We supply standby power to workshops, farms and pumping stations. For their ventilated plant rooms we need an open diesel generator set on a skid.

1. **Output:** 30 kVA continuous at power factor 0.8, three-phase 230/400 V, 50 Hz. Steady voltage within 2.5%.
2. **Duty:** up to 500 hours a year at any load, in air of up to 40 °C. A set may stand for a year on its mains connection without running, and must then start and give its voltage unaided.
3. **Fuel:** at least 6 hours at full output on the fuel it carries. If all that fuel leaks out, none may reach the floor.
4. **Room:** at most 1,750 long, 1,050 wide and 1,350 mm high, with everything that sticks out and the doors shut. At most 850 kg dry. We fit the silencer and its pipe on site.
5. **Floor:** it stands on plain concrete, with no foundation, and must not shake the building.
6. **Control:** start by hand, by a remote contact and on mains failure. It works the two contactors of our separate transfer switch. It stops itself on low oil pressure or hot coolant, and has an emergency stop.
7. **Exchange:** engine and alternator must each be replaceable by our depot's spares. These meet at housing SAE 3 (bore 409.6 mm, twelve M10 on 428.6) and flywheel SAE 11.5 (recess 352.4 mm, eight M10 on 333.4, 39.6 deep).
8. **Safety:** no finger of 12 mm may reach any part that turns.
9. **Service:** oil, coolant and fuel checks, filter changes and battery exchange with all guards in place.
10. **Volume and cost:** about 200 sets a year. This is a mid-priced product; long life and easy repair count for more than the lowest price.

**Design reasoning**

**What 30 kVA asks of the machine**

The load is 24 kW, or 43.3 A in each phase. The engine must also give up to 3.5 kW of alternator loss and 1 kW for the fan: 28.5 kW.

A two-pole alternator at 3,000 rpm would need half the torque, but at the same stroke it would double the piston speed. With 500 hours a year I choose four poles and 1,500 rpm. Three cylinders of 105 x 127 give 3.3 litres and a piston speed of 6.35 m/s. At 178 N m that makes 28 kW, from a mean pressure of only 6.8 bar. It is half a kilowatt short, which the engine's peak of 196 N m, or 30.8 kW, covers only for a time. Four smaller cylinders would rock less, but add a set of running parts and length. I accept the rocking couple and deal with it at the mounts.

**One rigid unit, one bearing fewer**

A two-bearing alternator behind a flexible coupling needs a second bracket, the coupling and a base that keeps both shafts in line. That is some 200 mm more. The set is already about 1,570 long over its cable loop, so it would reach 1,770 and miss the limit.

Instead the alternator bolts to the SAE 3 housing. Two steel discs, each 1.5 thick, carry the front of its rotor in the SAE 11.5 flywheel. The rear end runs in a 6309 ball bearing with 3 mm of axial room, because the crankshaft locates the rotor. The air gap is 1 mm, so the rotor goes in with shims.

**Keeping the shake out of the floor**

Counterweights on the end throws take part of the couple. I estimate that 530 N m in pitch remains at 25 Hz. On solid feet 763 mm apart that is 530 / 0.763 = 695 N, up and down, at each end.

Four rubber mounts of 55 Shore A carry the unit. An estimated sag of 2.8 mm gives a bounce near 9.4 Hz, and the highest mode is put at 17 Hz. Mounts twice as stiff would bring that mode to 17 x √2 = 24 Hz, right on the crank's 25. The soft ones let the unit swing about 4 mm as it stops.

That swing decides where the radiator goes. On the skid it would move against a fan that has only 10 mm at its tips. So two arms from the engine's feet carry it, a plate behind the belt, joined to it by the guard hood, stays its top to the cylinder head, and fan and shroud move together.

**Fuel under the engine, and a floor under the fuel**

A tank on the free deck, 185 wide and 300 high, would be 760 long for 42 litres, and its leaks would run off the skid's outer edge. The room under the engine is empty, so the tank lies there, 840 x 560 x 110. Inside it holds 0.827 x 0.555 x 0.105 m = 48 litres. The dip tube stops 13.5 mm above the bottom, which leaves 42 litres to use.

The tank stands on a welded 2 mm floor between the skid's webs and end plates. The free floor is 1.38 x 0.822 − 0.84 x 0.56 = 0.66 m². All 48 litres would stand about 72 mm deep there, and the walls rise more than 110. The skid itself is 4 mm S235.

**Voltage after a year of standing**

Slip rings would bring brushes to wear and replace. A small exciter with six rotating diodes feeds the main field without them, and a regulator chops 2.2 A into the exciter's field. Iron that has stood for a year may have lost its magnetism, so the battery sends 0.45 A into that field at each start. A relay parts the battery from the field once the voltage has risen.

The stator's conductor is six wires of 1.25 mm, 7.4 mm², and carries 43.3 / 7.4 = 5.9 A/mm². The shaft fan draws an estimated 0.095 m³/s through the alternator. With 3.5 kW of loss the air warms by about 32 K.

**Cabinet, starting and stopping**

The cabinet stands on the skid, clear of the shaking unit, and flexible conduits and a braided loom join the two. Its upper half has the controller in a hinged door. The lower half holds the 50 A breaker and the bars behind a screwed cover, with a sheet partition between them. Terminals take the mains sensing, the remote contact and the transfer switch. The emergency stop lies in series with the fuel and start relays. A mains charger and a 500 W coolant heater keep a standing set ready.

**Making 200 a year**

- **Castings:** moulding in sand suits this number; die-casting tools would not pay. Block, head, sump, flywheel housing and exhaust manifold are iron. Timing case, covers and inlet manifold are aluminium A356. Most walls get 1.5° of draft and corners get fillets. On most castings only joints, seats, bores and threads are machined; flywheel and alternator adaptor are turned all over their outsides.
- **Highly loaded parts:** the gas load is 70 kN on a piston of 8,659 mm², or 81 bar. Rods are forged in 42CrMo4 and pistons in aluminium 2618. The crankshaft is cast in ductile iron.
- **Sheet:** skid, tank, guards and cabinet are cut by laser and bent, with no tools of their own. Press nuts give thin sheet most of its threads.
- **Bought:** injection pump, injectors, starter, charging alternator, radiator, fan, bearings, seals, controller, breaker, battery and mounts.

**Order of assembly**

1. Weld and coat skid and tank; fit feet and mounts.
2. Build the engine from the block out: camshaft, crankshaft, pistons from above, flywheel, gears, sump, head and fittings.
3. Close the alternator as a unit and offer it to the engine with shims in its air gap. Bolt the adaptor, then the discs through the adaptor's windows, and cover these with two screen halves.
4. Lower the unit onto its mounts.
5. Hang the radiator; fit hoses and guards.
6. Build the cabinet aside and bolt it down. Fit battery and cables, fill, and test under load.

**Check against the brief**

1. **Output:** missed by 0.5 kW as a continuous load, 28.5 against 28 kW; the peak torque covers it only for a time. The injection pump already delivers that peak; the engine's continuous rating must rise to at least 28,500 / 157 = 182 N m, and an endurance run at 40 °C must show that engine and radiator bear it. Voltage within 2.5%: to be tested.
2. **Duty:** start and build-up after standing, cooling at 40 °C and engine life, also in long runs at low load, are to be tested. The radiator is rated for 20 kW against an estimated 18.
3. **Fuel:** missed as drawn, and to be tested with a higher tank. At an estimated 7 l/h it lasts 42 / 7 = 6 hours, with no reserve and only from a tank filled to its lid. Warm fuel needs room to expand, so the tank must become 10 mm higher and its dip tubes 10 mm longer, which adds 0.827 x 0.555 x 0.010 m = 4.6 litres; the battery tray, which overhangs it, must rise as much, and the tank's gap to the swinging cross beam is to be checked. The floor has room for the whole tank, even then at 53 / 0.66 = 80 mm; its welds need a leak test.
4. **Room:** met, at about 1,570 x 950 x 1,196 against 1,750 x 1,050 x 1,350. **Mass:** specified at 710 kg dry. The pieces as drawn add up to about 753, still under 850; to be weighed.
5. **Shake:** not shown, and to be tested. Should the 17 Hz mode be the pitch, the mounts would pass 1 / ((25 / 17)² − 1) = 0.86 of the 695 N to the floor. The pitch mode and the force it leaves must be worked out before release, and the mounts made softer or moved if that is too much.
6. **Control:** every function has its circuit. Whether the transfer switch's contactors take the controller's 12 V signals is to be checked.
7. **Exchange:** met at the joint, where both SAE faces are to size. Whether the feet of a spare fit the brackets on the mounts is to be checked.
8. **Guards:** missed at one place. Between the timing cover and the plate behind the belt, some 20 mm of the crank pulley's smooth hub lies open. A fixed collar on that plate must enclose the hub as far as the timing cover. The slots hold, at 8 mm wide or less. The passage for the charging alternator's shaft, which must allow for belt adjustment, is to be tried with a test finger.
9. **Service:** met. Oil and fuel filters, dipstick and fuel filler are on the side away from the cabinet. The coolant's cap is on top of the expansion tank, clear of the guards, and the fuel gauge is wired to the cabinet. The air filter and battery come out on the cabinet's side.
10. **Volume:** the processes suit 200 a year. Cost: not costed; parts and work must be priced before release.

**Weak spots**

- At full output the engine has no reserve. Its continuous rating covers (28 − 4.5) / 0.8 = 29 kVA.
- The soft mounts let the unit swing as it stops, so hoses and conduits need slack.
- The battery has no isolator; its clamps come off for service. As the set can start by itself, a lockable isolator must go into the minus lead.
- The belt is reached only with its guard off.
- Exhaust manifold and bellows have no guard against touch. They must get one of perforated sheet that stands clear of them; how hot it becomes is to be tested. The model that follows still lacks this guard and the other four changes (engine rating, tank, collar and isolator), and all five hold up its release.

design.py (build123d, millimetres) builds the pieces and their assembly, and ends with product, the parts list, where each made piece names the folder of its shop programs. Its other words: bodies: what moves as one, the first standing still; joins: how the copies of a body hold; joints: a tree, each at 0 in the pose drawn; after: joints that move first; stops: copies that meet at the end of a range; loops: pins that close a linkage; couples: gears, screws, belts and cables; followers: pushed along until they touch; springs: their two ends; order: each copy with the way it comes from, and how far; show: about six seconds of the product at work; along: threaded on before the wire is fixed; bends: pressed aside as the other moves; yearly: how many are made in a year; spec: the ratings, loads, sizes and flows of such a product; turn: leaves its place by turning; drives: what moves each axis; tools: tool points with their payload; harnesses: wires and cables with their ends, holds and runs, cut to length; fills: oil, gas, sand, potting or vacuum in a vessel, not drawn; tolerances: datums, sizes and fits that matter, by piece. Part 1 of 11:

FILE: design.py
"""Open skid diesel generator set, 30 kVA, 230/400 V, 50 Hz at 1,500 rpm."""

from functools import cache
from math import acos, asin, atan2, cos, degrees, dist, hypot, pi, radians, sin, sqrt, tan

from build123d import *


ADD, CUT, KEEP = Mode.ADD, Mode.SUBTRACT, Mode.INTERSECT


def polar(r, angle, about=(0, 0)):
    return about[0] + r * cos(radians(angle)), about[1] + r * sin(radians(angle))


def circle_of(d, n, start=0, about=(0, 0)):
    return [polar(d / 2, start + k * 360 / n, about) for k in range(n)]


def corners(w, h, about=(0, 0)):
    return [(about[0] + i * w / 2, about[1] + j * h / 2) for j in (-1, 1) for i in (-1, 1)]


# Fasteners: across flats, head height, nut height, clearance hole, pitch
METRIC = {4: (7, 2.8, 3.2, 4.5, 0.7), 5: (8, 3.5, 4.7, 5.5, 0.8), 6: (10, 4, 5.2, 6.6, 1), 8: (13, 5.3, 6.8, 9, 1.25),
          10: (16, 6.4, 8.4, 11, 1.5), 12: (18, 7.5, 10.8, 13.5, 1.75), 14: (21, 8.8, 12.8, 15.5, 2), 16: (24, 10, 14.8, 17.5, 2)}
CLEAR = {d: row[3] for d, row in METRIC.items()}
KEYS, KEY_PLAY = {6: (6, 2.5), 10: (8, 3), 12: (8, 3), 16: (10, 4), 18: (11, 4)}, 0.3  # DIN 6885 by width: height, and rise over the shaft
PRESS_NUT_HOLE = {4: 5.4, 5: 6.4, 6: 8.7}
WELD_NUTS = {8: (14, 6.5), 12: (19, 10)}  # DIN 929: across flats, height
CONICAL = {6: (6.4, 14, 1.5), 8: (8.4, 18, 2)}  # DIN 6796 spring washers, pressed flat: bore, diameter, thickness
HEAVY_BEND_R = 16  # inside, in 10 mm plate
BUSH_TIGHT, SEAL_TIGHT, RING_TIGHT = 0.08, 0.3, 0.24  # on the diameter; bushes are drawn free, and their bores close by as much when they are pressed in

# Castings, forgings and gaskets
DRAFT, FORGE_DRAFT, BLEND, SMALL_BLEND, GASKET_T, LEAD_IN = 1.5, 5, 3, 2, 0.5, 0.5
SPOT_FACE_H, SPOT_FACE_D = 2, 16  # under M8 heads on castings

# Skid, in the product's frame
SKID_L, SKID_W, SKID_T = 1500, 950, 4
END_X, SIDE_Y = SKID_L / 2, SKID_W / 2
FOOT_H, DECK_Z, LIP, UNDERCUT = 40, 170, 30, 60
UNDER_DECK = DECK_Z - SKID_T
WEB_Y, WELL_Y, CANOPY_HOLE_D = 415, 290, 13
FEET = corners(960, 890)
GUSSET_X, CROSSMEMBER_X = 370, 490
FLOOR_Z, FLOOR_T = 50, 2
MOUNT_D, MOUNT_H, MOUNT_STUD = 75, 40, 30
MOUNT_TOP = DECK_Z + MOUNT_H
BEAM_X, BEAM_W, BEAM_T = 283, 100, 5
BEAM_TOP = MOUNT_TOP + BEAM_T
BEARER_X = -480
FRONT_MOUNTS = [(BEAM_X, -328), (BEAM_X, 328)]
REAR_MOUNTS = [(BEARER_X, -185), (BEARER_X, 185)]
BEAM_SPOTS = [(BEAM_X, y) for y in (-232, -187, 187, 232)]
RISER_TOP, RISER_T, SADDLE_T = 290, 10, 6
DECK_STAYS = (BEARER_X, BEAM_X - 40)
RISER_SPOTS = [(BEARER_X, -100), (BEARER_X, 100)]
EARTH_SPOT = (-330, 330)

# Fuel tank
TANK_X0, TANK_X1, TANK_W, TANK_TOP, TANK_T = -390, 450, 560, 160, 2.5
TANK_X = (TANK_X0 + TANK_X1) / 2
FILLER_SPOT, GAUGE_SPOT, PICKUP_SPOT, RETURN_SPOT = (-330, 230), (-250, -45), (-150, 250), (-195, 250)
TANK_END_X0, TANK_END_X1, TANK_DRAIN_AT, FLOOR_DRAIN_AT = TANK_X0 + 4, TANK_X1 - 4, (0, FLOOR_Z + 15), (-600, 0)
NECK_H, TANK_BOSS_H, TANK_BOSS_D, TANK_PORT_D, DRAIN_BOSS_D, DRAIN_PORT_D = 45, 12, 36, 20, 24, 17
DIP_TUBE_L = 106  # it ends 9 over the sill of the drains
TANK_TAIL_Z = TANK_TOP + TANK_BOSS_H + 12

# Battery
BATTERY_L, BATTERY_W, BATTERY_H = 306, 173, 203
BATTERY_AT, TRAY_T = (55, -318), 4
BATTERY_Z = DECK_Z + TRAY_T
POSTS, CLAMP_BARREL = [(-123, -52), (123, -52)], (0, 24, 16)
CLAMP_PITCH, CLAMP_SPAN, CLAMP_T = 312, 220, 10  # the clamps keep 11 and more from the cross beam, which shakes with the engine
LEDGE_L, LEDGE_W, LEDGE_H = BATTERY_L - 30, BATTERY_W + 8, 5
MINUS_STUD_AT = (120, 148)  # on the tray
TRAY_SPOTS = corners(CLAMP_PITCH, CLAMP_SPAN, BATTERY_AT)
POST_D, POST_H, POST_TAPER, VENT_COVER_H = (17.9, 19.5), 17, 9, 10  # battery posts - and +, taper 1 in 9
PLUS_BARREL, PLUS_BARREL_D, PINCH_BOLT_AT = (0, 41, 9), 13, (-17, 9)
BOOT_T, BOOT_HINGE, BOOT_OPEN, BOOT_NOSE, BOOT_W = 1.5, (16, 24), 30, -26, 36
LOOSE_CLAMP_AT, LOOSE_CLAMP_TURNS, SEATED_CLAMP_TURN, CLAMP_LIFT, CAP_LIFT = (370, -356), (65, 38, -115), -66, 200, 30

# Engine, about the crank axis
CRANK_Z = 480
ENGINE = Pos(0, 0, CRANK_Z)
BORE, STROKE, ROD_L, CROWN_H, CYLINDER_PITCH = 105, 127, 219, 70, 115
THROW = STROKE / 2
BLOCK_X0, BLOCK_X1, SUMP_Z, BLOCK_TOP = -70, 326, -90, 353
BLOCK_X = (BLOCK_X0 + BLOCK_X1) / 2
CYLINDERS = [BLOCK_X + k * CYLINDER_PITCH for k in (1, 0, -1)]
PHASES = (0, 480, 240)  # crank degrees since each cylinder fired
MAINS = [BLOCK_X + k * CYLINDER_PITCH for k in (1.5, 0.5, -0.5, -1.5)]
NEAR_Y, FAR_Y, SKIRT_Y, CRANKCASE_Y, RAIL_Y, PAD_Y = -112, 84, 130, 123, 144, 136
JOURNAL_D, CRANKPIN_D, SHELL_T, BULKHEAD_T, WEB_T, CRANKPIN_L, CAP_Y = 76, 63, 2, 26, 22, 40, 68
MAIN_BORE, BIG_END_BORE, CRANK_FILLET, CAP_H, CAP_CROWN, CAP_REGISTER, THRUST_D, COUNTERWEIGHT_R = JOURNAL_D + 2 * SHELL_T, CRANKPIN_D + 2 * SHELL_T, 2, 58, 66, 12, 94, 109
COUNTERWEIGHT_TURNS = (-30, None, 30)  # from straight opposite each pin: the end throws' weights lie in the plane of the rocking couple, and the middle throw needs none
WEB_HUB_R, WEB_CROWN_R, WEB_CROWN_T, COUNTERWEIGHT_ROOM = 48, 38, 5, 3.5
CRANKCASE_ROOF, ROD_RELIEF_W, ROD_RELIEF_Y, ROD_RELIEF_LEAN, MAIN_SOCKET_D = 124, 30, 56.5, 17, 36
PIN_FILLET, BIG_END_CHAMFER, ROD_SHELL_W = 4, 1.5, 31
CRANK_OIL_IN, CRANK_OIL_OUT = 220, 40  # degrees ahead of the throw; the oil way keeps 5 from the fillets
CRANK_OIL_MOUTH = 8, 8  # a spot face starts each drill square: its size, and its depth from where the drill sets out
PISTON_PIN_D, PISTON_PIN_BORE, PISTON_PIN_L, CIRCLIP_GROOVE_D, CIRCLIP_GROOVE_W = 40, 22, 84, 42.5, 1.85
RINGS, RING_WALL, RING_PLAY, RING_BACK_PLAY = [(55, 2.5), (43, 2.5), (30, 4)], 4.3, 0.04, 0.9  # level over the pin and height; the last one scrapes the oil
RING_ROOT_R = BORE / 2 - RING_WALL - RING_BACK_PLAY
BOWL_AT, BOWL_CORNER_R = (0, 12), 5  # under the nozzle; the piston goes in with its bowl toward the injector
PISTON_SKIRT_Z, PISTON_RECESS_Z, PISTON_ROOF_Z, BOWL_D, BOWL_H, PISTON_DRAINS, PISTON_DRAIN_D = -38, -24, 38, 52, 19, [(x, 32) for x in (-6, 6)], 3
PISTON_PLAY = 0.2, 0.32, 0.6  # on the diameter, cold, at the foot of the skirt, its top and the ring lands: they run at 120, 160 and 280 C
ROD_HALF_W, BIG_END_W, SMALL_END_W, SMALL_END_D, ROD_CAP_H, TANG_X, TANG_D, TANG_H = 48, CRANKPIN_L - 0.3, 36, 58, 24, 8, 6, 4.1
MAIN_BOLT_Y, ROD_BOLTS = (-54, 54), [(0, -40.5), (0, 40.5)]
ROD_DOWEL_D, ROD_DOWEL_L, ROD_DOWELS = 4, 10, [(-12, y) for _, y in ROD_BOLTS]  # both on one side, so that the cap fits one way only
MAIN_SPOTS, END_MAIN_SPOTS = ([(x, y) for x in mains for y in MAIN_BOLT_Y] for mains in (MAINS, MAINS[::3]))
BLOCK_TANGS, CAP_TANGS = [(x + TANG_X, JOURNAL_D / 2 + 1) for x in MAINS], [(side * TANG_X, -side * (JOURNAL_D / 2 + 1)) for side in (1, -1)]
ROD_NOTCH_D, ROD_NOTCH_Y, ROD_NOTCH_X = 16, 28.8, (TANG_X - TANG_D / 2, TANG_X + TANG_D / 2)
CAP_BOLTS, END_CAP_STEP_X, ROD_BOLT_CLEAR, ROD_BOLT_SEAT_D, SMALL_END_BORE, PIN_OIL_D = [(0, y) for y in MAIN_BOLT_Y], 16, 10.2, 17.5, PISTON_PIN_D + 4, 5
SEAL_DRAINS, SEAL_DRAIN_D, SEAL_SHOULDER = [(-12, -64.5), (12, -64.5)], 10, 2.5
SUMP_TOP, SUMP_RIM, SUMP_FLOOR, SUMP_DRAIN_Y, DRAIN_SEAT_D = SUMP_Z - GASKET_T, SUMP_Z - 8, -232, 124, 25
HEAD_SPOTS = [(x, y) for x in MAINS for y in (-58, 58)]
SUMP_SPOTS = [(BLOCK_X + 85 * k, y) for k in range(-2, 3) for y in (-135, 135)]
ENGINE_FOOT_SPOTS = [(287, 24), (287, -40)]
CORE_PLUGS, BLIND_PLUGS = [(MAINS[2], 265), (MAINS[1], 265)], [(16, 253), (260, 253)]
BLIND_BOSSES = [(28, (-44, 200)), (18, (136, 200))]
GALLERY_AT, OIL_FEED_AT, OIL_SUCTION_AT, OIL_PORT_X, PORT_PLUG_D = (68, 146), (124, 60), (100, -72), BLOCK_X1 - 22, 16
TAPPET_GALLERY_AT, GALLERY_D, TAPPET_GALLERY_D = (-79, 197), 12, 8
ROCKER_FEED_AT, ROCKER_JET_D = (MAINS[1], TAPPET_GALLERY_AT[0]), 1.2  # the jet is a hole in the head gasket, which passes 1.2 l/min at 4 bar
CHAMBER_BEAD = 1.5, 4  # from the cast edge of a pushrod chamber to the inside and outside of the gasket's bead
BORES, BORE_END, BORE_WEB_Y = [(x, 0) for x in CYLINDERS], 112, 25
WATER_WAYS = [(x, 68) for x in CYLINDERS] + [(x, y) for x in MAINS[1:] for y in (-34, 34)][:-1]
JACKET_FLOOR, JACKET_ROOF, WATER_WAY_D, CORE_PLUG_D, PUMP_THROAT_D, CHAMBER_FLOOR, TAPPET_D = 182, 338, 10, 36, 26, 222, 18
DOWEL_D, DOWEL_L = 8, 16
HEAD_DOWELS, HOUSING_DOWELS, CASE_DOWELS = [(x, -97) for x in MAINS[::3]], [(-108, 0), (108, 0)], [(-95, 92), (30, 170)]
CRANK_FLANGE_X, CRANK_FLANGE_D, NOSE_COLLAR_D, NOSE_D, NOSE_END = -98, 110, 52, 42, 432
FLYWHEEL_SPOTS, FLYWHEEL_BOLT_CLEAR, JOURNAL_PLAY, CRANK_OIL_D = circle_of(80, 6), 13, 0.03, 6

# Head and valve gear
HEAD_Z, HEAD_TOP, HEAD_FAR_Y, PORT_Z, HEAD_BEAD_H = BLOCK_TOP + 1.5, 452, 90, 403, 0.1
CAM_AT, CAM_BASE_R, CAM_NOSE_R, CAM_FLANK_R, CAM_LIFT, CAM_JOURNAL_D, CAM_NOSE_D = (-90, 140), 17, 6, 70, 7, 50, 32
CAM_REACH = CAM_BASE_R + CAM_LIFT - CAM_NOSE_R
VALVE_OFFSET, INLET_PORT_OFFSET, EXHAUST_D, INLET_D, VALVE_L = 24, 28, 36, 42, 134
VALVE_Z, SPRING_Z, SPRING_L, SPRING_D, SPRING_WIRE = HEAD_Z + 1.5, 440, 40, 30, 3.5
VALVE_X = [x + side * VALVE_OFFSET for x in CYLINDERS for side in (-1, 1)]  # exhaust, inlet
VALVE_SPOTS, PUSHROD_SPOTS = [(x, 0) for x in VALVE_X], [(x, CAM_AT[0]) for x in VALVE_X]
OIL_DRAINS = {16: [(x, -96) for x in CYLINDERS[:2]], 8: [(CYLINDERS[2] + 8, -96)]}  # by size; the small one passes the tapping of the tappet gallery
STEM_D, GUIDE_D, GUIDE_Z, GUIDE_L, SEAT_Z, SEAT_H, COLLET_GROOVE = 8, 14, 405, 50, VALVE_Z + 1.5, 7, (123, 127)
STEM_PLAY = 0.07  # on the diameter, before the guide is pressed in
EXHAUST_PORT_D, INLET_PORT_D, PORT_WALL, WATER_OUTLET_D, HEAD_JACKET, VALVE_COLUMNS = 28, 30, 6, 32, (HEAD_Z + 14, 431), (41, 45)
CAM_CORE_D, CAM_JOURNAL_W, CAM_LOBE_W, CAM_OIL_GROOVE, CAM_THREAD_L = 28, 24, 16, (MAINS[1] - 2, MAINS[1] + 2, CAM_JOURNAL_D - 4), 23
CAM_DRAINS, CAM_DRAIN_D = circle_of(39, 2), 5
PUSHROD_D, PUSHROD_HEAD, SLEEVE_GROOVE, OIL_PIPE_SEAT_D = 8, (12.5, 7), (-4, 4, 21), 6.1
CUP_R, BALL_R, SCREW_BALL_R, TAPPET_CUP_H, PUSHROD_CUP_H = 4, 3.9, 3.75, 6, 3  # the ball seats at the two ends of a pushrod
LOBE_ANGLES = [(peak - phase) / 2 for phase in PHASES for peak in (250, 470)]
TAPPET_Z, TAPPET_L, PUSHROD_L = CAM_AT[1] + CAM_BASE_R, 60, 269
TAPPET_CUP_Z = TAPPET_L - TAPPET_CUP_H + CUP_R
ROCKER_AT, ROCKER_BALL, ROCKER_PAD, ROCKER_W, ROCKER_SHAFT_D = (-54, 487.5), (-36, -3.5), (54, 10.5), 18, 18  # at half lift the ball is level with the shaft
ROCKER_TOP, PEDESTAL_TOP = 14.5, 17.5
TAPPET_LIFTS = [max(0, CAM_REACH * cos(radians(a)) + CAM_NOSE_R - CAM_BASE_R) for a in LOBE_ANGLES]
ROCKER_TILTS = [degrees(asin(ROCKER_BALL[1] / hypot(*ROCKER_BALL)) - asin((ROCKER_BALL[1] + lift) / hypot(*ROCKER_BALL))) for lift in TAPPET_LIFTS]
VALVE_LIFTS = [ROCKER_PAD[1] * (1 - cos(radians(a))) - ROCKER_PAD[0] * sin(radians(a)) for a in ROCKER_TILTS]
PEDESTAL_SPOTS = [(x, ROCKER_AT[0]) for x in CYLINDERS]
PEDESTAL_W, SPACER_L = 2 * VALVE_OFFSET - ROCKER_W - 0.4, CYLINDER_PITCH - 2 * VALVE_OFFSET - ROCKER_W - 0.4
ROCKER_SHAFT_BORE, SHAFT_PLUG_D, SHAFT_PLUG_SEAT = 11, 12, 6
ROCKER_SHAFT_ENDS, ROCKER_GROOVES, ROCKER_GROOVE_W = (CYLINDERS[2] - 42, CYLINDERS[0] + 42), (CYLINDERS[2] - 34.5, CYLINDERS[0] + 33.2), 1.3
HEAD_RAIL_Y, HEAD_RAIL_Z, FIRE_DECK_Z, HEAD_WAIST_Y, PORT_PAD_RIM = -119, 441, 366, -103, 2
COVER_FLANGE_Z, COVER_APRON_Z, COVER_STEP_Z, COVER_TOP, COVER_DOME_Z, COVER_BOSS_Z, COVER_WALL = 457, 471, 496, 522, 534, 537, 4
COVER_SIDES, COVER_LEDGE_Y, COVER_DOME, COVER_RIBS = (-108.5, 27), -114, (70, 238), (-18, 274)
COVER_EAR_D, COVER_SEAT_D, COVER_SEAT_Z, OIL_CAP_AT, BREATHER_AT = 18, 13, 460, (182, -30), (120, -30)
ROCKER_COVER_SPOTS = [(x, y) for y in (-123, 36) for x in (-56, 60, 244, 312)]
COVER_THREAD_L = 10  # the far row is blind, and ends above the thermostat housing's bolt
BREATHER_BORE, ROCKER_OIL_D, PEDESTAL_BOLT_CLEAR = 24, 2.5, 8.5
BREATHER_OUTLET_H, COVER_CORD, COVER_GROOVE_W, COVER_GROOVE_H = 9, 2.5, 3.2, 1.9
INJECTOR_LEAN, INJECTOR_SEAT, INJECTOR_L, INJECTOR_INLET_L, INJECTOR_EARS = 28, 118, 137, 21, [(-21, 0), (21, 0)]
INJECTOR_TIP_Y, NOZZLE_L, NOZZLE_D, INJECTOR_D, INJECTOR_PAD_R, INJECTOR_THREAD_L = 17, 78, 7, 17, 8, 14
INJECTORS = [Pos(x, INJECTOR_TIP_Y, HEAD_Z) * Rot(-INJECTOR_LEAN, 0, 0) for x in CYLINDERS]
LEAK_OFF_AT, LEAK_OFF_D, PUMP_RETURN_X, UNION_INLET_X = (14, 133), 3.6, 292, -78
NOZZLE_PROUD = 3.5  # along its axis, so that the spray holes on its upper flank clear the head
NOZZLE_WASHER_T, INJECTOR_FLANGE_T = 1.5, 8  # the flange stands as far off its pad, so that the screws press the washer
INJECTOR_FLANGE_Z = INJECTOR_SEAT + NOZZLE_WASHER_T
HP_PIPE_D, HP_BORE, CONE_MOUTH_D, NIPPLE_D, NIPPLE_TIP, NIPPLE_BACK = 6, 2, 7.5, 9, -2.5, 2.5  # ISO 2974, M12 x 1.5 with a cone of 60 degrees; from the face of the stub
INJECTOR_INLET = Pos(0, 0, INJECTOR_L - 5) * Rot(INJECTOR_LEAN, 0, 0) * Pos(0, 0, INJECTOR_INLET_L)
EXHAUST_EARS = [(-38, 38), (38, -38)]
EXHAUST_SPOTS = [(x + u, PORT_Z + v) for x in CYLINDERS for u, v in EXHAUST_EARS]
EXHAUST_HOLES = {CLEAR[8]: EXHAUST_SPOTS[2:4], 10: EXHAUST_SPOTS[:2] + EXHAUST_SPOTS[4:]}  # by size; the middle flange locates the manifold, the end flanges slide as it heats
INLET_SPOTS = [(x, PORT_Z + side * 38) for x in MAINS[1:3] for side in (-1, 1)]
EXHAUST_PORTS = [(x, PORT_Z) for x in CYLINDERS]

# Timing gears
MODULE, BACKLASH, RING_BACKLASH = 3, 0.2, 0.5
NOSE_KEY_W, CAM_KEY_W, PUMP_KEY_W, PUMP_SHAFT_D, IDLER_BORE = 12, 10, 6, 20, 44
CRANK_TEETH, IDLER_TEETH, CAM_TEETH, OIL_PUMP_TEETH = 24, 42, 48, 20
CASE_WALL_X, CASE_X1, CASE_COVER_T, GEAR_X0, GEAR_X1 = BLOCK_X1 + 6, 374, 6, 340, 360
GEAR_X, CAM_KEY_SEAT = (GEAR_X0 + GEAR_X1) / 2, (GEAR_X0 + 6, CAM_NOSE_D, CAM_KEY_W, 20)
IDLER_REACH, CAM_SPAN = MODULE * (CRANK_TEETH + IDLER_TEETH) / 2, MODULE * (IDLER_TEETH + CAM_TEETH) / 2
IDLER_AT = polar(IDLER_REACH, degrees(atan2(CAM_AT[1], CAM_AT[0]) - acos((IDLER_REACH**2 + hypot(*CAM_AT) ** 2 - CAM_SPAN**2) / (2 * IDLER_REACH * hypot(*CAM_AT)))))
INJECTION_AT = polar(CAM_SPAN, 22, IDLER_AT)
OIL_PUMP_AT = polar(MODULE * (IDLER_TEETH + OIL_PUMP_TEETH) / 2, -49, IDLER_AT)
CASE_LOBES = [((0, 0), 56), (OIL_PUMP_AT, 56), (INJECTION_AT, 86), (CAM_AT, 86)]
CASE_EARS = [polar(r, a, centre) for (centre, r), angles in zip(CASE_LOBES, ((225, 295), (284,), (340, 40, 90), (92, 150, 205))) for a in angles]
THROUGH_EARS, COVER_EARS, CASE_THREAD_L = CASE_EARS[:3], CASE_EARS[3:], 13  # the lowest three screws clamp the case to block and cap
CASE_SPOTS, CASE_DRAIN_AT, CASE_DRAIN_D = [(-62, 48), (102, 76), (-10, 195), (60, 195)], (79, -25), 12
CASE_BACK, CASE_RIM, CASE_FRONT, GEAR_WASHER_T, NOSE_OPENING_D = BLOCK_X1 + GASKET_T, CASE_X1 - GASKET_T, CASE_X1 + CASE_COVER_T, 4, NOSE_COLLAR_D + 4
THRUST_SPOTS, GALLERY_ANGLE = circle_of(76, 2, 60, CAM_AT), degrees(atan2(GALLERY_AT[1], GALLERY_AT[0]))
IDLER_OIL_AT, IDLER_OIL_D, IDLER_OIL_R, IDLER_WELL = polar(112.5, GALLERY_ANGLE), 4, 14.5, (CASE_WALL_X, CASE_WALL_X - 1.5, 36)
INJECTION_SPIGOT_D, IDLER_SPIGOT_D, FRONT_SEAL_D, SEAL_W = 50, 20, 80, 10
INJECTION_FLANGE_D, INJECTION_FLANGE_X, INJECTION_BOLT_R, INJECTION_BOLT_ANGLES = 122, BLOCK_X1 - 12, 50, (30, 150, 270)
INJECTION_SWING, PUMP_WASHER_T = 6, 5  # the slots set the timing by 12 degrees of the crank each way; one tooth is 15
INJECTION_SPOTS = [polar(INJECTION_BOLT_R, a, INJECTION_AT) for a in INJECTION_BOLT_ANGLES]
HATCH_X, HATCH_D, HATCH_BORE, HATCH_T, HATCH_SPOTS = CASE_FRONT + 4, 84, 50, 3, circle_of(68, 4, 45, INJECTION_AT)  # it opens on the nut of the pump's gear

# Oil pump, about its shaft: a gerotor of 11 cm3 a turn gives 20 l/min, and the ball lifts at 4 bar
LOBES, ECCENTRICITY, LOBE_CIRCLE_R, LOBE_R, LOBE_PLAY, OUTER_ROTOR_D, OIL_PUMP_D = 5, 3, 26, 9.5, 0.08, 52, 60
OUTER_ROTOR_AT, LOBE_ROOT_D = (-ECCENTRICITY, 0), 2 * (LOBE_CIRCLE_R - LOBE_R + 2 * ECCENTRICITY + 0.2)
OIL_POCKET_AT = polar(-ECCENTRICITY, 0, OIL_PUMP_AT)
OIL_PUMP_EARS, OIL_PUMP_SPOTS = (circle_of(80, 2, 120, centre) for centre in (OUTER_ROTOR_AT, OIL_POCKET_AT))
OIL_PUMP_FLOOR, OIL_PORT_FLOOR, OIL_SHAFT_D, OIL_JOURNAL_D = BLOCK_X1 - 12, BLOCK_X1 - 24, 14, 16
ROTOR_FACES = (OIL_PUMP_FLOOR + 0.05, CASE_WALL_X - 0.05)
RELIEF_AT, RELIEF_WAY_D, RELIEF_BORE, RELIEF_SEAT_Z, RELIEF_BALL_D, RELIEF_WIRE, SOCKET_PLUG_L = (306, 120), 10, 14.5, -49, 12, 1.4, 8
RELIEF_BALL_Z, RELIEF_SPRING_BORE = RELIEF_SEAT_Z - sqrt(RELIEF_BALL_D**2 - RELIEF_WAY_D**2) / 2, RELIEF_BALL_D - 2 * RELIEF_WIRE
RELIEF_SPRING_L = RELIEF_BALL_Z - sqrt(RELIEF_BALL_D**2 - RELIEF_SPRING_BORE**2) / 2 - SUMP_Z - SOCKET_PLUG_L
CROSS_WAYS = [(RELIEF_AT[0], 35), (RELIEF_AT[0], RELIEF_SEAT_Z - 6)]  # from the pump's outlet, and from the relief valve back to its inlet
STRAINER_AT, STRAINER_TOP, STRAINER_D, STRAINER_H, SUCTION_D, STRAINER_STAY_SPOT, STRAINER_STAY_T = (BLOCK_X, 0), -198, 72, 16, 16, (-3, 0), 2.5

# Flywheel end: SAE 3 housing, SAE 11.5 flywheel
SAE_X, SAE_BORE, SAE_OD, HOUSING_R, TOP_PAD_X = -225, 409.6, 451, 213, -92
SAE_SPOTS = circle_of(428.6, 12, 15)
DISC_X, DISC_D, DISC_SPOTS = SAE_X + 39.6, 352.4, circle_of(333.4, 8, 22.5)
HOUSING_WALL_X, SAE_FLANGE_X, REGISTER_L, REAR_SEAL_D, HOUSING_RING_D = BLOCK_X0 - 12, SAE_X + 20, 8, CRANK_FLANGE_D + 20, 150
HOUSING_SPOTS = [(side * y, z) for y, z in ((98, -45), (98, 40), (26, 108)) for side in (-1, 1)]
RING_TEETH, PINION_TEETH, PINION_SHIFT, RING_X0, RING_X1, RING_SEAT_D = 120, 10, 0.45, -108, -92, 330
STARTER_AT = polar(MODULE * (RING_TEETH + PINION_TEETH) / 2, 186)
STARTER_SPOTS = [polar(56, a, STARTER_AT) for a in (130, 250)]
STARTER_SPIGOT_D, PINION_ROOM_D, PINION_ROOM_X, PICKUP_Y = 76, 48, -118, 220
RING_TIP_R, PICKUP_GAP = MODULE * (RING_TEETH / 2 + 1 - PINION_SHIFT), 0.75  # the speed pickup stands half a turn back from the teeth
RELAY_AT, RELAY_Y = (-113, 128), -200
RELAY_SPOTS = [(RELAY_AT[0] + side * 33, RELAY_AT[1]) for side in (-1, 1)]

# Engine fittings
FOOT_X, FOOT_T = 324, 10
EXHAUST_AT, EXHAUST_TOP, OUTLET_FLANGE_T, BELLOWS_H = (142, -165), 488, 15, 140
BELLOWS_HOLES, BELLOWS_SPOTS, EXHAUST_BORE = corners(82, 82), corners(82, 82, EXHAUST_AT), 54
EXHAUST_FACE, EXHAUST_RIM, EXHAUST_BOLT_Y = NEAR_Y - GASKET_T, EXHAUST_TOP - GASKET_T, NEAR_Y - 10
INLET_FACE, INLET_BOLT_Y, INTAKE_AT, INTAKE_D, INTAKE_BORE, INTAKE_ENDS = HEAD_FAR_Y + GASKET_T, HEAD_FAR_Y + 8, (MAINS[2], PORT_Z), 50, 40, (145, 172)
BREATHER_TAIL_AT, BREATHER_TAIL_Z, TAIL_SEAT_D = (282, 118), PORT_Z + 34, 20
CLEANER_AT, CLEANER_D, CLEANER_X = (-213, 420), 150, -120
CLEANER_INLET_Y, CLEANER_INLET_D, REAR_EYE_AT = 85, 54, (62, 492)
FRONT_EYE_AT, FRONT_EYE_T, FRONT_EYE_SPOTS = (64, 496), 12, [(75, 380), (75, 430)]  # on the head; it bears three times its load on a sling that leans 45 degrees
CLEANER_BRACKET_SPOTS, CLEANER_SPOTS = [(-32, 425), (34, 382)], [(-100, 392), (-100, 448)]
LIFT_PUMP_AT, OIL_TAPPING_AT, RETURN_UNION_AT = (210, 137), (11, TAPPET_GALLERY_AT[1]), (-48, 273)
OIL_SENDER_AT, SENDER_H = (46, GALLERY_AT[1]), 30  # on the main gallery, near its end furthest from the pump
LIFT_PUMP_SPOTS = corners(58, 58, LIFT_PUMP_AT)
PLUNGER_AT, PLUNGER_D, LIFT_SPIGOT_D = (VALVE_X[0], CAM_AT[1]), 10, 30  # it rides on the first exhaust cam
PLUNGER_LIFT = CAM_REACH * sin(radians(LOBE_ANGLES[0])) + CAM_NOSE_R - CAM_BASE_R
FUEL_Y, FUEL_IN_Z, FUEL_OUT_Z, RETURN_Y = -162, 146, 166, -140
FUEL_HOSE_D, FUEL_PIPE_D, FUEL_WAY_D = 14, 8, 5
OIL_FILTER_AT, DIPSTICK_AT, SUMP_DRAIN_AT, PICKUP_AT = (MAINS[1], 52), (MAINS[2], 106), (40, -208), (-100, 0)
DIPSTICK_Z, FUEL_FILTER_AT, FUEL_FILTER_Z = 112, (-15, 138), 250
FEED_STUBS = [(LIFT_PUMP_AT[0] - 22, (FUEL_Y, FUEL_OUT_Z)), (FUEL_FILTER_AT[0] - 46, (FUEL_FILTER_AT[1], FUEL_FILTER_Z))]  # face and axis
FEED_STUB_D, FEED_STUB_DEPTH = 14, 7  # ISO 8434-1, 8 L: M14 x 1.5 with a cone of 24 degrees
OIL_FILTER_INLET, OIL_FILTER_Y, SENDER_Y, FUEL_FILTER_Y = (OIL_FILTER_AT[0] + 23, OIL_FEED_AT[1]), PAD_Y + 2, NEAR_Y - 5, FAR_Y + 6
FUEL_FILTER_SPOTS = [(FUEL_FILTER_AT[0] + side * 22, 290) for side in (-1, 1)]
PUMP_OUTLETS, PUMP_OUTLET_Z, FUEL_SOLENOID = (206, 182, 158), 52, (246, 0, 104)
THERMOSTAT_AT, THERMOSTAT_X1, THERMOSTAT_LOW, THERMOSTAT_TOP, WATER_OUTLET_Z = (353, 0), 385, 381, 455, 408
THERMOSTAT_BORE, THERMOSTAT_D, WATER_SENDER_Y = 40, 46, -72
OUTLET_FACE, OUTLET_BOLT_Z, OUTLET_TOP, OUTLET_BEAD = THERMOSTAT_TOP + GASKET_T, THERMOSTAT_TOP + 8, THERMOSTAT_TOP + 45, 0.8
THERMOSTAT_SPOTS = [(-40, 396), (-40, 432), (34, 432)]
OUTLET_SPOTS = [(THERMOSTAT_AT[0], side * 36) for side in (-1, 1)]
WATER_SENDER_AT = (338, 414)
PINION_X, PINION_TRAVEL, SOLENOID_Z, SOLENOID_END = -89, 18, 72, 34
SOLENOID_STUDS, SOLENOID_TAB = [(-14, SOLENOID_Z), (14, SOLENOID_Z)], (14, 0, SOLENOID_Z + 33)
STARTER_EARTH_AT, STARTER_EARTH_Y = (-48, 0), -50
RELAY_H, RELAY_STUDS = 52, [(RELAY_AT[0] + side * 14, RELAY_Y - 26) for side in (-1, 1)]
RELAY_FOOT = RELAY_AT[1] - RELAY_H / 2

# Belt drive and cooling, in the engine's frame
FAN_AT, FAN_D, FAN_X, FAN_HOLES = (0, 290), 457, 540, circle_of(48, 4, 45)
FAN_CENTRE_D, FAN_CENTRE_T, FAN_LAP_D, FAN_LAP_T, FAN_KEYING = 130, 4, 96, 3, (8, circle_of(114, 14))
CHARGER_AT, CHARGER_PIVOT, CHARGER_EAR = (-200, 328), (-172, 255), (-149, 386)
CHARGER_BACK, CHARGER_STUDS = 280, [polar(40, a, CHARGER_AT) for a in (104, 195)]
CHARGER_BRACKET_SPOTS = [(-88, 256), (-88, 320)]
STRAP_TRAVEL = (-30, 27)  # of the ear in its slot: 23 of slack to fit the belt, 14 to take up its wear
WATER_PUMP_HOLES, PUMP_INLET_X, PUMP_BOLT_X, SPIGOT_BEAD = corners(100, 70), 362, BLOCK_X1 + 9, 0.6
IMPELLER_X0, VANE_X0, VANE_X1, IMPELLER_X1, IMPELLER_D, IMPELLER_BORE, VANES = 331, 334, 343, 347, 66, 12, 6
CUTWATER_R, CUTWATER_ANGLE, SCROLL_RISE, SCROLL_SWEEP, SCROLL_PORT = IMPELLER_D / 2 + 1.5, 150, 10, 276, (-45, 0)
PUMP_THROAT_AT = (SCROLL_PORT[0], FAN_AT[1])
PUMP_EYE_D, FACE_SEAL_X, FACE_SEAL_D, SPINDLE_D, WEEP_AT, WEEP_D = 46, 376, 34, 16, (385, 0), 4
PUMP_BEARINGS, PUMP_BEARING_BORE, PUMP_BEARING_SEAT, PUMP_BEARING_D, PUMP_BEARING_W = (388, 415), 17, 17.01, 40, 12  # bearings 6203 on k6
PUMP_CIRCLIP_X, PUMP_NOSE_X, FAN_HUB_X0, FAN_HUB_X1, FAN_SPACER_X, FAN_PILOT_D = PUMP_BEARINGS[1] + PUMP_BEARING_W + 0.2, 432, 434, 446, 452, 30
WATER_PUMP_SPOTS = [(y, FAN_AT[1] + z) for y, z in WATER_PUMP_HOLES]
BELT_X, BELT_W, BELT_BACK, BELT_H, GROOVE_H, PULLEY_KEY_X = 425, 13, 3.3, 8, 12, 408
CRANK_PULLEY_R, FAN_PULLEY_R, CHARGER_PULLEY_R = 75, 60, 35
PULLEY_FACE_X, PULLEY_WASHER_T, LOCK_WASHER_T = NOSE_END + 2, 6, 3.4
RADIATOR_Y, RADIATOR_T, RADIATOR_LOW, RADIATOR_HIGH, RADIATOR_FRONT = 275, 2.5, -50, 627, 713
CORE_X0, CORE_X1, CORE_Y = 615, 698, RADIATOR_Y - RADIATOR_T
SHROUD_X, SHROUD_LOW, SHROUD_TOP = 562, -40, 572
FILL_NECK_AT, FILL_NECK_TOP, TANK_FEET = (640, 85), 712, [(662, y) for y in (-235, 0, 235)]
TOP_HOSE_Z, TOP_HOSE_BORE, BOTTOM_HOSE_AT, BOTTOM_HOSE_BORE, HOSE_WALL = 601, 44, (212, 2), 38, 4
RADIATOR_SPIGOT_L = 36
BOTTOM_SPIGOT_X = SHROUD_X - RADIATOR_SPIGOT_L - 4  # it stands out through the shroud, so that a driver reaches the clip
PUMP_SPIGOTS = {"Y": (BOTTOM_HOSE_BORE, 28, 34, 36, 112), "Z": (12, 8, 12, 32, 65)}  # inlet and bypass: hose, bore, seat, the seat's floor and the end
RADIATOR_SPOTS = [(679, -14), (679, 606)]
RADIATOR_DRAIN_AT, RADIATOR_DRAIN_Z, OVERFLOW_Z, OVERFLOW_D, OVERFLOW_BORE = (656, 200), -46, 699.5, 8, 5
GRILLE_SPOTS = [(side * 260, z) for side in (-1, 1) for z in (-8, 298, 604)]
ARM_T, ARM_SPOTS = 4, [(side * 243, z) for side in (-1, 1) for z in (28, -35, -100, -192)]
SEAT_SPOTS = [(x, side * 254) for side in (-1, 1) for x in (585, 618, 651)]
GUARD_X, GUARD_T, GUARD_SPOTS = 407, 2, [(580, z) for z in (-15, 266, 547)]
HOOD_TOP_SPOTS, HOOD_LIP_SPOTS = [(580, -200), (580, 200)], [(-200, 452), (200, 452)]
GUARD_BACK_Y, GUARD_BACK_T, GUARD_TOP, GUARD_SEAM, HUB_OPENING_D = 110, 3, 468, 2, 68
BACK_TOP_SPOTS, BACK_FOOT_SPOTS = ([(-92, z), (92, z)] for z in (452, -34))
GUARD_SPACER_L = GUARD_X - THERMOSTAT_X1
HOOD_SLOPE = ((499, SHROUD_TOP + GUARD_T), (GUARD_X - GUARD_T, 475))
BELT_GUARD_SPOTS, HOSE_STAY_AT = [(476, 303), (430, 402)], (443, -42)
UNDERGUARD_Z, UNDERGUARD_SPOTS, UNDERGUARD_LIP_SPOTS = -93, [(585, -150), (585, 150)], [(-200, -34), (200, -34)]

# Alternator, in the engine's frame
DISC_T, DISC_EYE_D, HUB_SPOTS, HUB_FLANGE_D, HUB_BOLT_CLEAR, CLAMP_RING_T = 1.5, 50, circle_of(112, 6), 140, 13, 5
PILOT_END, PILOT_D, DISC_RIM_D = DISC_X + 3, DISC_EYE_D - 0.02, DISC_D - 0.1  # the shaft is centred in the discs' eye, and their rim in the flywheel
HUB_BORE, HUB_END, ROTOR_FAN_BORE, ROTOR_FAN_X0, ROTOR_FAN_X1, ROTOR_FAN_R, ROTOR_BORE, EXCITER_SEAT_D = 55, -240, 58, -308, -244, 145, 60, 56
BAFFLE_X, BAFFLE_T, BAFFLE_EYE_R, BLADE_GAP, DISC_SPACER_L = -309, 7, 105, 4, 6
HUB_X = DISC_X - 2 * DISC_T
ADAPTOR_R, ADAPTOR_FLANGE_X, SCREEN_SCREW_X, SCREEN_ANGLES = 200, SAE_X - 14, -314, (120, 240, 60, 300)
SCREEN_R, SCREEN_SPAN, SCREEN_THREAD_L = ADAPTOR_R + 1.5, 179, 11
BARREL_X0, BARREL_X1, BARREL_T, BARREL_RING_T, BARREL_SPOTS = -640, -324, 6, 12, [polar(185, a) for a in (210, 170, 138, 42, 10, -30)]
STATOR_D, STATOR_TIGHT, STATOR_BORE, AIR_GAP, SLOTS, STACK_X0, STACK_X1 = 330, 0.2, 200, 1, 36, -575, -385
YOKE_D, LANDS, LAND_W = 310, 8, 24  # the core stands in the barrel on its lands; 8,100 mm2 of ducts lie between them
BARREL_D, END_TURN_R, SLOT_W, SLOT_LIP_R, SLOT_ROOT_R, WEDGE_T = STATOR_D + 2 * BARREL_T, 136, 9, STATOR_BORE / 2 + 2, STATOR_BORE / 2 + 28, 1.5
LUG_X, LUG_EYE = -400, (0, 210)
POLE_W, YOKE_R, SHOE_R = 70, 48, 74
WRAP_T, WRAP_END_T, FIELD_STEP, FIELD_BUILDS = 0.5, 3, 6, (11.5, 17.5, 23.5)  # insulation on a pole's flanks and ends; the coil widens in steps toward the shoe
DAMPER_T, DAMPER_BAR_D, DAMPER_BARS = 3, 6, [polar(91, pole + 12 * k) for pole in range(0, 360, 90) for k in range(-2, 3)]
ROTOR_KEYS = [(-215, HUB_BORE, 16, 40), (-272, ROTOR_FAN_BORE, 16, 40), ((STACK_X0 + STACK_X1) / 2, ROTOR_BORE, 18, 100)]  # middle, seat, width and length
EXCITER_X0, EXCITER_X1, EXCITER_D, EXCITER_BORE, EXCITER_POLES, EXCITER_SLOTS = -685, -655, 220, 141, 8, 24
EXCITER_POLE_W, EXCITER_SHOE_R, EXCITER_COIL_R, EXCITER_BUILD = 26, 77, 94, 10
MAIN_POLE, EXCITER_POLE = (STACK_X0, STACK_X1, POLE_W), (EXCITER_X0, EXCITER_X1, EXCITER_POLE_W)
RECTIFIER_X, BEARING_X, END_X0, SLEEVE_X0, BRACKET_FLANGE_X = -626, -737, -750, -724, BARREL_X0 - 14  # 14 are left for a puller between bearing and exciter
BEARING_BORE, BEARING_D, BEARING_W, BEARING_FLOAT, WAVE_BORE, WAVE_T, WAVES = 45, 100, 25, 3, 89, 0.6, 4  # bearing 6309
BALL_CIRCLE_R, BEARING_BALL_D = (BEARING_BORE + BEARING_D) / 4, 17.5
CREEP_RING_X, CREEP_CORD, CREEP_SQUEEZE = BEARING_X + BEARING_W / 2, 3, 0.6
DIODE_ANGLES, DIODE_R, CARRIER_D, CARRIER_T, LEAD_WAY_R, LEAD_WAY_D = [a + half for half in (0, 180) for a in (50, 90, 130)], 57, 146, 12, 36, 8
DIODE_SPOTS, LEAD_WAYS = ([polar(r, a) for a in DIODE_ANGLES] for r in (DIODE_R, LEAD_WAY_R))
SINK_SPOTS = [polar(DIODE_R, a + half) for half in (0, 180) for a in (22, 158)]
END_COVER_SPOTS, OUTER_VENTS, INNER_VENTS = circle_of(80, 3, 90), (22, circle_of(270, 20)), (32, circle_of(170, 8))
BOX_X0, BOX_X1, BOX_Y, BOX_LOW, BOX_TOP, BOX_T, BOX_GLAND_AT = -622, -450, 110, 132.7, 300, 2, (-55, 235)
BOX_EARTH_AT, LEAD_SLOT, GROMMET_T, GROMMET_LIP = (-490, 210), (38, 80, 12, (BOX_X0 + 25, 15)), 1.5, 3
LID_SPOTS = [(x, BOX_TOP - 12) for x in (BOX_X0 + 25, BOX_X1 - 25)]
TERMINAL_AT, TERMINAL_EARS, TERMINAL_STUDS = (-10, 245), [(-72, 0), (72, 0)], [(u, 0) for u in (-45, -15, 15, 45)]
TERMINAL_SPOTS = [(TERMINAL_AT[0] + u, TERMINAL_AT[1]) for u, _ in TERMINAL_EARS]
REGULATOR_AT, REGULATOR_SIZE, REGULATOR_T, REGULATOR_HOLES, STANDOFF_H = (-537, 225), (130, 74, 2), 1.6, [(u, v) for v in (-31, 31) for u in (-59, 0, 59)], 10
REGULATOR_SPOTS = [(REGULATOR_AT[0] + u, REGULATOR_AT[1] + v) for u, v in REGULATOR_HOLES]

# Cabinet, about the middle of its lower front edge
CAB_W, CAB_D, CAB_H, CAB_T = 400, 165, 800, 2
CAB_X, CAB_Y, PLINTH_H, PLINTH_T = -485, -410, 100, 3
CABINET = Pos(CAB_X, CAB_Y, DECK_Z + PLINTH_H)
PLINTH_BOLT_X, PLINTH_BOLT_Y = CAB_W / 2 + 16, (20, 60, 100)
PLINTH_SPOTS = [(CAB_X + side * PLINTH_BOLT_X, CAB_Y + y) for side in (-1, 1) for y in PLINTH_BOLT_Y]
CAB_SPOTS = corners(CAB_W - 50, 80, (0, CAB_D / 2))
OPENING_W, DOOR_GAP, DOOR_DEPTH, REBATE_Y, REBATE_W, REBATE_LIP, FOAM_T = 353, 2.5, 12, 14, 14, 20, 3
DOOR_Z, DOOR_H, COVER_Z, COVER_H = 602, 352, 212, 372
COVER_SPOTS = corners(302, 342, (0, COVER_Z))
HINGE_X, HINGE_T = (OPENING_W - DOOR_GAP) / 2, 5
HINGES = [(HINGE_X, DOOR_Z - 106), (HINGE_X, DOOR_Z + 106)]
LEAF_HOLES = [(13, -11), (13, 11)]
HINGE_SPOTS = {side: [(x + side * u, z + v) for x, z in HINGES for u, v in LEAF_HOLES] for side in (-1, 1)}
CONTROLLER_AT, LOCK_AT, SWITCH_AT, STOP_AT, BREAKER_AT = (14, 660), (-137, 600), (0, 500), (74, 500), (94.5, 212)
CONTROLLER_CUTOUT, BEZEL_T = (220, 160), 10
CONTROLLER_CLIPS = corners(140, 169)
KEY_ROW = [(-90 + 33.6 * k, -59) for k in range(6)]
TRANSFER_KEYS, MENU_AT = [(-90, -23), (78, -23)], (-89, 33)
SWITCH_SPOTS = corners(36, 36)
LEGENDS, SWITCH_LEGEND_AT = [(CONTROLLER_AT[0], 553), (108, 171)], (SWITCH_AT[0], 468)
POWER_GLAND_AT, LOOM_GLAND_AT = (90, 290), (135, 305)

# Inside the cabinet
PLATE_Y, PLATE_W, PLATE_H, PLATE_GAP = 153, 276, 310, 8
PLATE_SPOTS = {z: corners(PLATE_W - 24, PLATE_H - 24, (0, z)) for z in (COVER_Z, DOOR_Z)}
PLATE_STUDS = PLATE_SPOTS[COVER_Z] + PLATE_SPOTS[DOOR_Z]
RAIL_Z, DUCT_Z, RAIL_L, RAIL_H, RAIL_PITCH, DUCT_W, DUCT_H, DUCT_T = (665, 530), (742, 588), 220, 7.5, 200, 30, 60, 1.5
RAIL_SPOTS, DUCT_SPOTS = ([(side * RAIL_PITCH / 2, z) for z in levels for side in (-1, 1)] for levels in (RAIL_Z, DUCT_Z))

RAIL_FLOOR, MOUTH_H, WAY, STRIP_PITCH, MODULAR_H, INTERFACE_H, STRIP_H = PLATE_Y - RAIL_H, 16, 18, 6, 90, 78, 48  # a way is the width of one modular pole
WIRE_Y = RAIL_FLOOR - MOUTH_H
MAINS_CHARGER_X, MCB_X, INTERFACE_X = -4 * WAY, [k * WAY for k in range(-1, 4)], [4 * WAY, 5 * WAY]
STRIP_X = [x + k * STRIP_PITCH for x in (MAINS_CHARGER_X, *MCB_X, *INTERFACE_X) for k in (-1, 0, 1)]
END_STOP_X = [STRIP_X[k] + side * STRIP_PITCH for k, side in ((0, -1), (2, 1), (3, -1), (-1, 1))]
SOCKETS, SOCKET_V, SOCKET_Y = {"current": (-78, 4), "volts": (-22, 15), "engine": (60, 14)}, -20, 41  # on the controller's back: place and poles
BREAKER_Y, BREAKER_D, BREAKER_H, POLE_PITCH, BRIDGE_H, TAP_H = 75, 70, 130, 25, 150, 6
BREAKER_HOLES = corners(POLE_PITCH, 84)
BREAKER_SPOTS = [(BREAKER_AT[0] + u, BREAKER_AT[1] + v) for u, v in BREAKER_HOLES]
BREAKER_TERMINALS = [(k * POLE_PITCH, side * 57) for side in (1, -1) for k in (-1, 0, 1)]
BRIDGE_SPOTS = corners(50, 176, BREAKER_AT)
CT_SPOTS, CT_EARS = [(x, 310) for x in (-100, -45, 10)], [(0, -23), (0, 23)]
PLATE_FIXINGS = {DOOR_Z: RAIL_SPOTS + DUCT_SPOTS, COVER_Z: BRIDGE_SPOTS + [(x + u, z + v) for x, z in CT_SPOTS for u, v in CT_EARS]}
BAR_AT, BAR_L, BAR_T, INSULATOR_H = [(-50, 190), (-50, 115)], 166, 6, 30
BAR_FEET, BAR_TERMINALS = [(-72, 0), (72, 0)], [(16 * (k - 3.5), 0) for k in range(8)]
BAR_SPOTS, BAR_SCREWS = ([(x + u, z) for x, z in BAR_AT for u, _ in row] for row in (BAR_FEET, BAR_TERMINALS))
GLAND_PLATE_AT, FLOOR_GLAND_AT = (0, 75), (75, 90)
GLAND_PLATE_SPOTS = corners(220, 80, GLAND_PLATE_AT)
PARTITION_Z, PARTITION_LIP, LOOM_NOTCHES, NOTCH_W, NOTCH_D = DOOR_Z - DOOR_H / 2 + REBATE_W, 18, (-138, 26), 90, 45
TRIM_W, TRIM_T, TRIM_GRIP = 5, 1.2, 0.1

# Wiring
COLLAR_H, LUG_T, EYELET_T, TIE_H = 5, 2.5, 1, 5
EARTH_LUGS = (1, 2, 1, 1, 2, 1, 1)  # on each earth stud, over its flange
LOOM_D, P_CLIP_T, P_CLIP_REACH = 10, 1.5, 14
HP_CLIP_BOSS_D, HP_CLIP_Y = 15, INJECTION_AT[0] - HP_PIPE_D / 2 - P_CLIP_T
HP_CLIP_SPOTS = [(x + P_CLIP_REACH, PORT_Z) for x in CYLINDERS]  # clipped to the inlet manifold, the injection pipes have no mode under 290 Hz
FEED_CLIP_SPOT, FEED_SPACER_L = (-90, FUEL_FILTER_Z - P_CLIP_REACH), 12
HOSE_LANES, HOSE_SEAT_Z, HOSE_SEAT_D, HOSE_SPACER_L = (-176, -214), 224, 16, 8  # suction and return, over the housing's top pad
HOSE_CLIP_SPOTS, HOSE_Z = [(x + P_CLIP_REACH, 30) for x in HOSE_LANES], HOSE_SEAT_Z + HOSE_SPACER_L + P_CLIP_T + FUEL_HOSE_D / 2
RELAY_PAD_TOP, RELAY_CLIP_SPOT = RELAY_AT[1] + 20, (-100, -170)
LOOM_BOSSES = [(MAINS[2], 61), (MAINS[1], 61), (MAINS[3], 105), (MAINS[2], 108)]  # two clips, the loom's earth and its fuse
FAR_LOOM_Y, FAR_LOOM_BOSSES, JACKET_LOOM_BOSS = 140, [(MAINS[3], -20), (MAINS[2], 30)], (BLOCK_X, 205)
FUSE_REACH, FUSE_H, FUSE_T = 30, 22, 12
FOOT_EARTH_AT, CAB_EARTH_AT, DOOR_EARTH_AT, COVER_EARTH_AT = (104, -158), (-120, 34), (140, 470), (-90, 80)
DOOR_LOOM_Z, CT_LOOM_Z, FAR_LOOM_Z, SIDE_LOOM_X, FLASH_PLUG_AT = 552, 388, 424, 160, (-150, 115, 350)  # in the cabinet


# Sketches and features. A sketch across X is drawn in (y, z), across Y in (x, z), across Z in (x, y).

WAYS = {"+X": (1, 0, 0), "-X": (-1, 0, 0), "+Y": (0, 1, 0), "-Y": (0, -1, 0), "+Z": (0, 0, 1), "-Z": (0, 0, -1)}


def across(axis, level):
    return {"X": Plane.YZ.offset(level), "Y": Plane.XZ.offset(-level), "Z": Plane.XY.offset(level)}[axis]


def rounded_path(points, radii, closed):
    """Straight lines through the points, with an arc at each corner that has a radius."""
    points, stations, edges = [Vector(*p) for p in points], [], []
    for k, (p, r) in enumerate(zip(points, radii)):
        if not r:
            stations.append([p])
            continue
        a, b = (points[k - 1] - p).normalized(), (points[(k + 1) % len(points)] - p).normalized()
        half = acos(a.dot(b)) / 2
        stations.append([p + a * (r / tan(half)), p + (a + b).normalized() * (r / sin(half) - r), p + b * (r / tan(half))])
    for k, station in enumerate(stations):
        onward = stations[(k + 1) % len(stations)][0]
        if len(station) == 3:
            edges.append(Edge.make_three_point_arc(*station))
        if (closed or k + 1 < len(stations)) and (onward - station[-1]).length > 1e-6:
            edges.append(Edge.make_line(station[-1], onward))
    return Wire(edges)


def outline(*points):
    """A closed sketch through (u, v) or (u, v, corner radius)."""
    return Face(rounded_path([p[:2] for p in points], [p[2] if len(p) > 2 else 0 for p in points], True))


def rect(u0, u1, v0, v1, r=0):
    return outline((u0, v0, r), (u1, v0, r), (u1, v1, r), (u0, v1, r))


def pad(w, h, r=0, at=(0, 0)):
    return rect(at[0] - w / 2, at[0] + w / 2, at[1] - h / 2, at[1] + h / 2, r)


def disc(d, at=(0, 0)):
    return Face(Wire.make_circle(d / 2, Plane((*at, 0))))


def hexagon(flats, at=(0, 0)):
    return outline(*circle_of(flats / cos(pi / 6), 6, 0, at))


def pierced(sketch, openings):
    return Face(sketch.outer_wire(), [opening.outer_wire() for opening in openings])


def wrapped(*wheels):
    """The sketch inside a band drawn round wheels (centre, radius), listed anticlockwise."""
    pairs, edges = list(zip(wheels, wheels[1:] + wheels[:1])), []
    normals = [degrees(atan2(b[1] - a[1], b[0] - a[0]) - acos((r - s) / dist(a, b))) for (a, r), (b, s) in pairs]
    for k, ((a, r), (b, s)) in enumerate(pairs):
        on, off = normals[k - 1], normals[k]
        edges.append(Edge.make_three_point_arc(polar(r, on, a), polar(r, on + (off - on) % 360 / 2, a), polar(r, off, a)))
        edges.append(Edge.make_line(polar(r, off, a), polar(s, off, b)))
    return Face(Wire(edges))
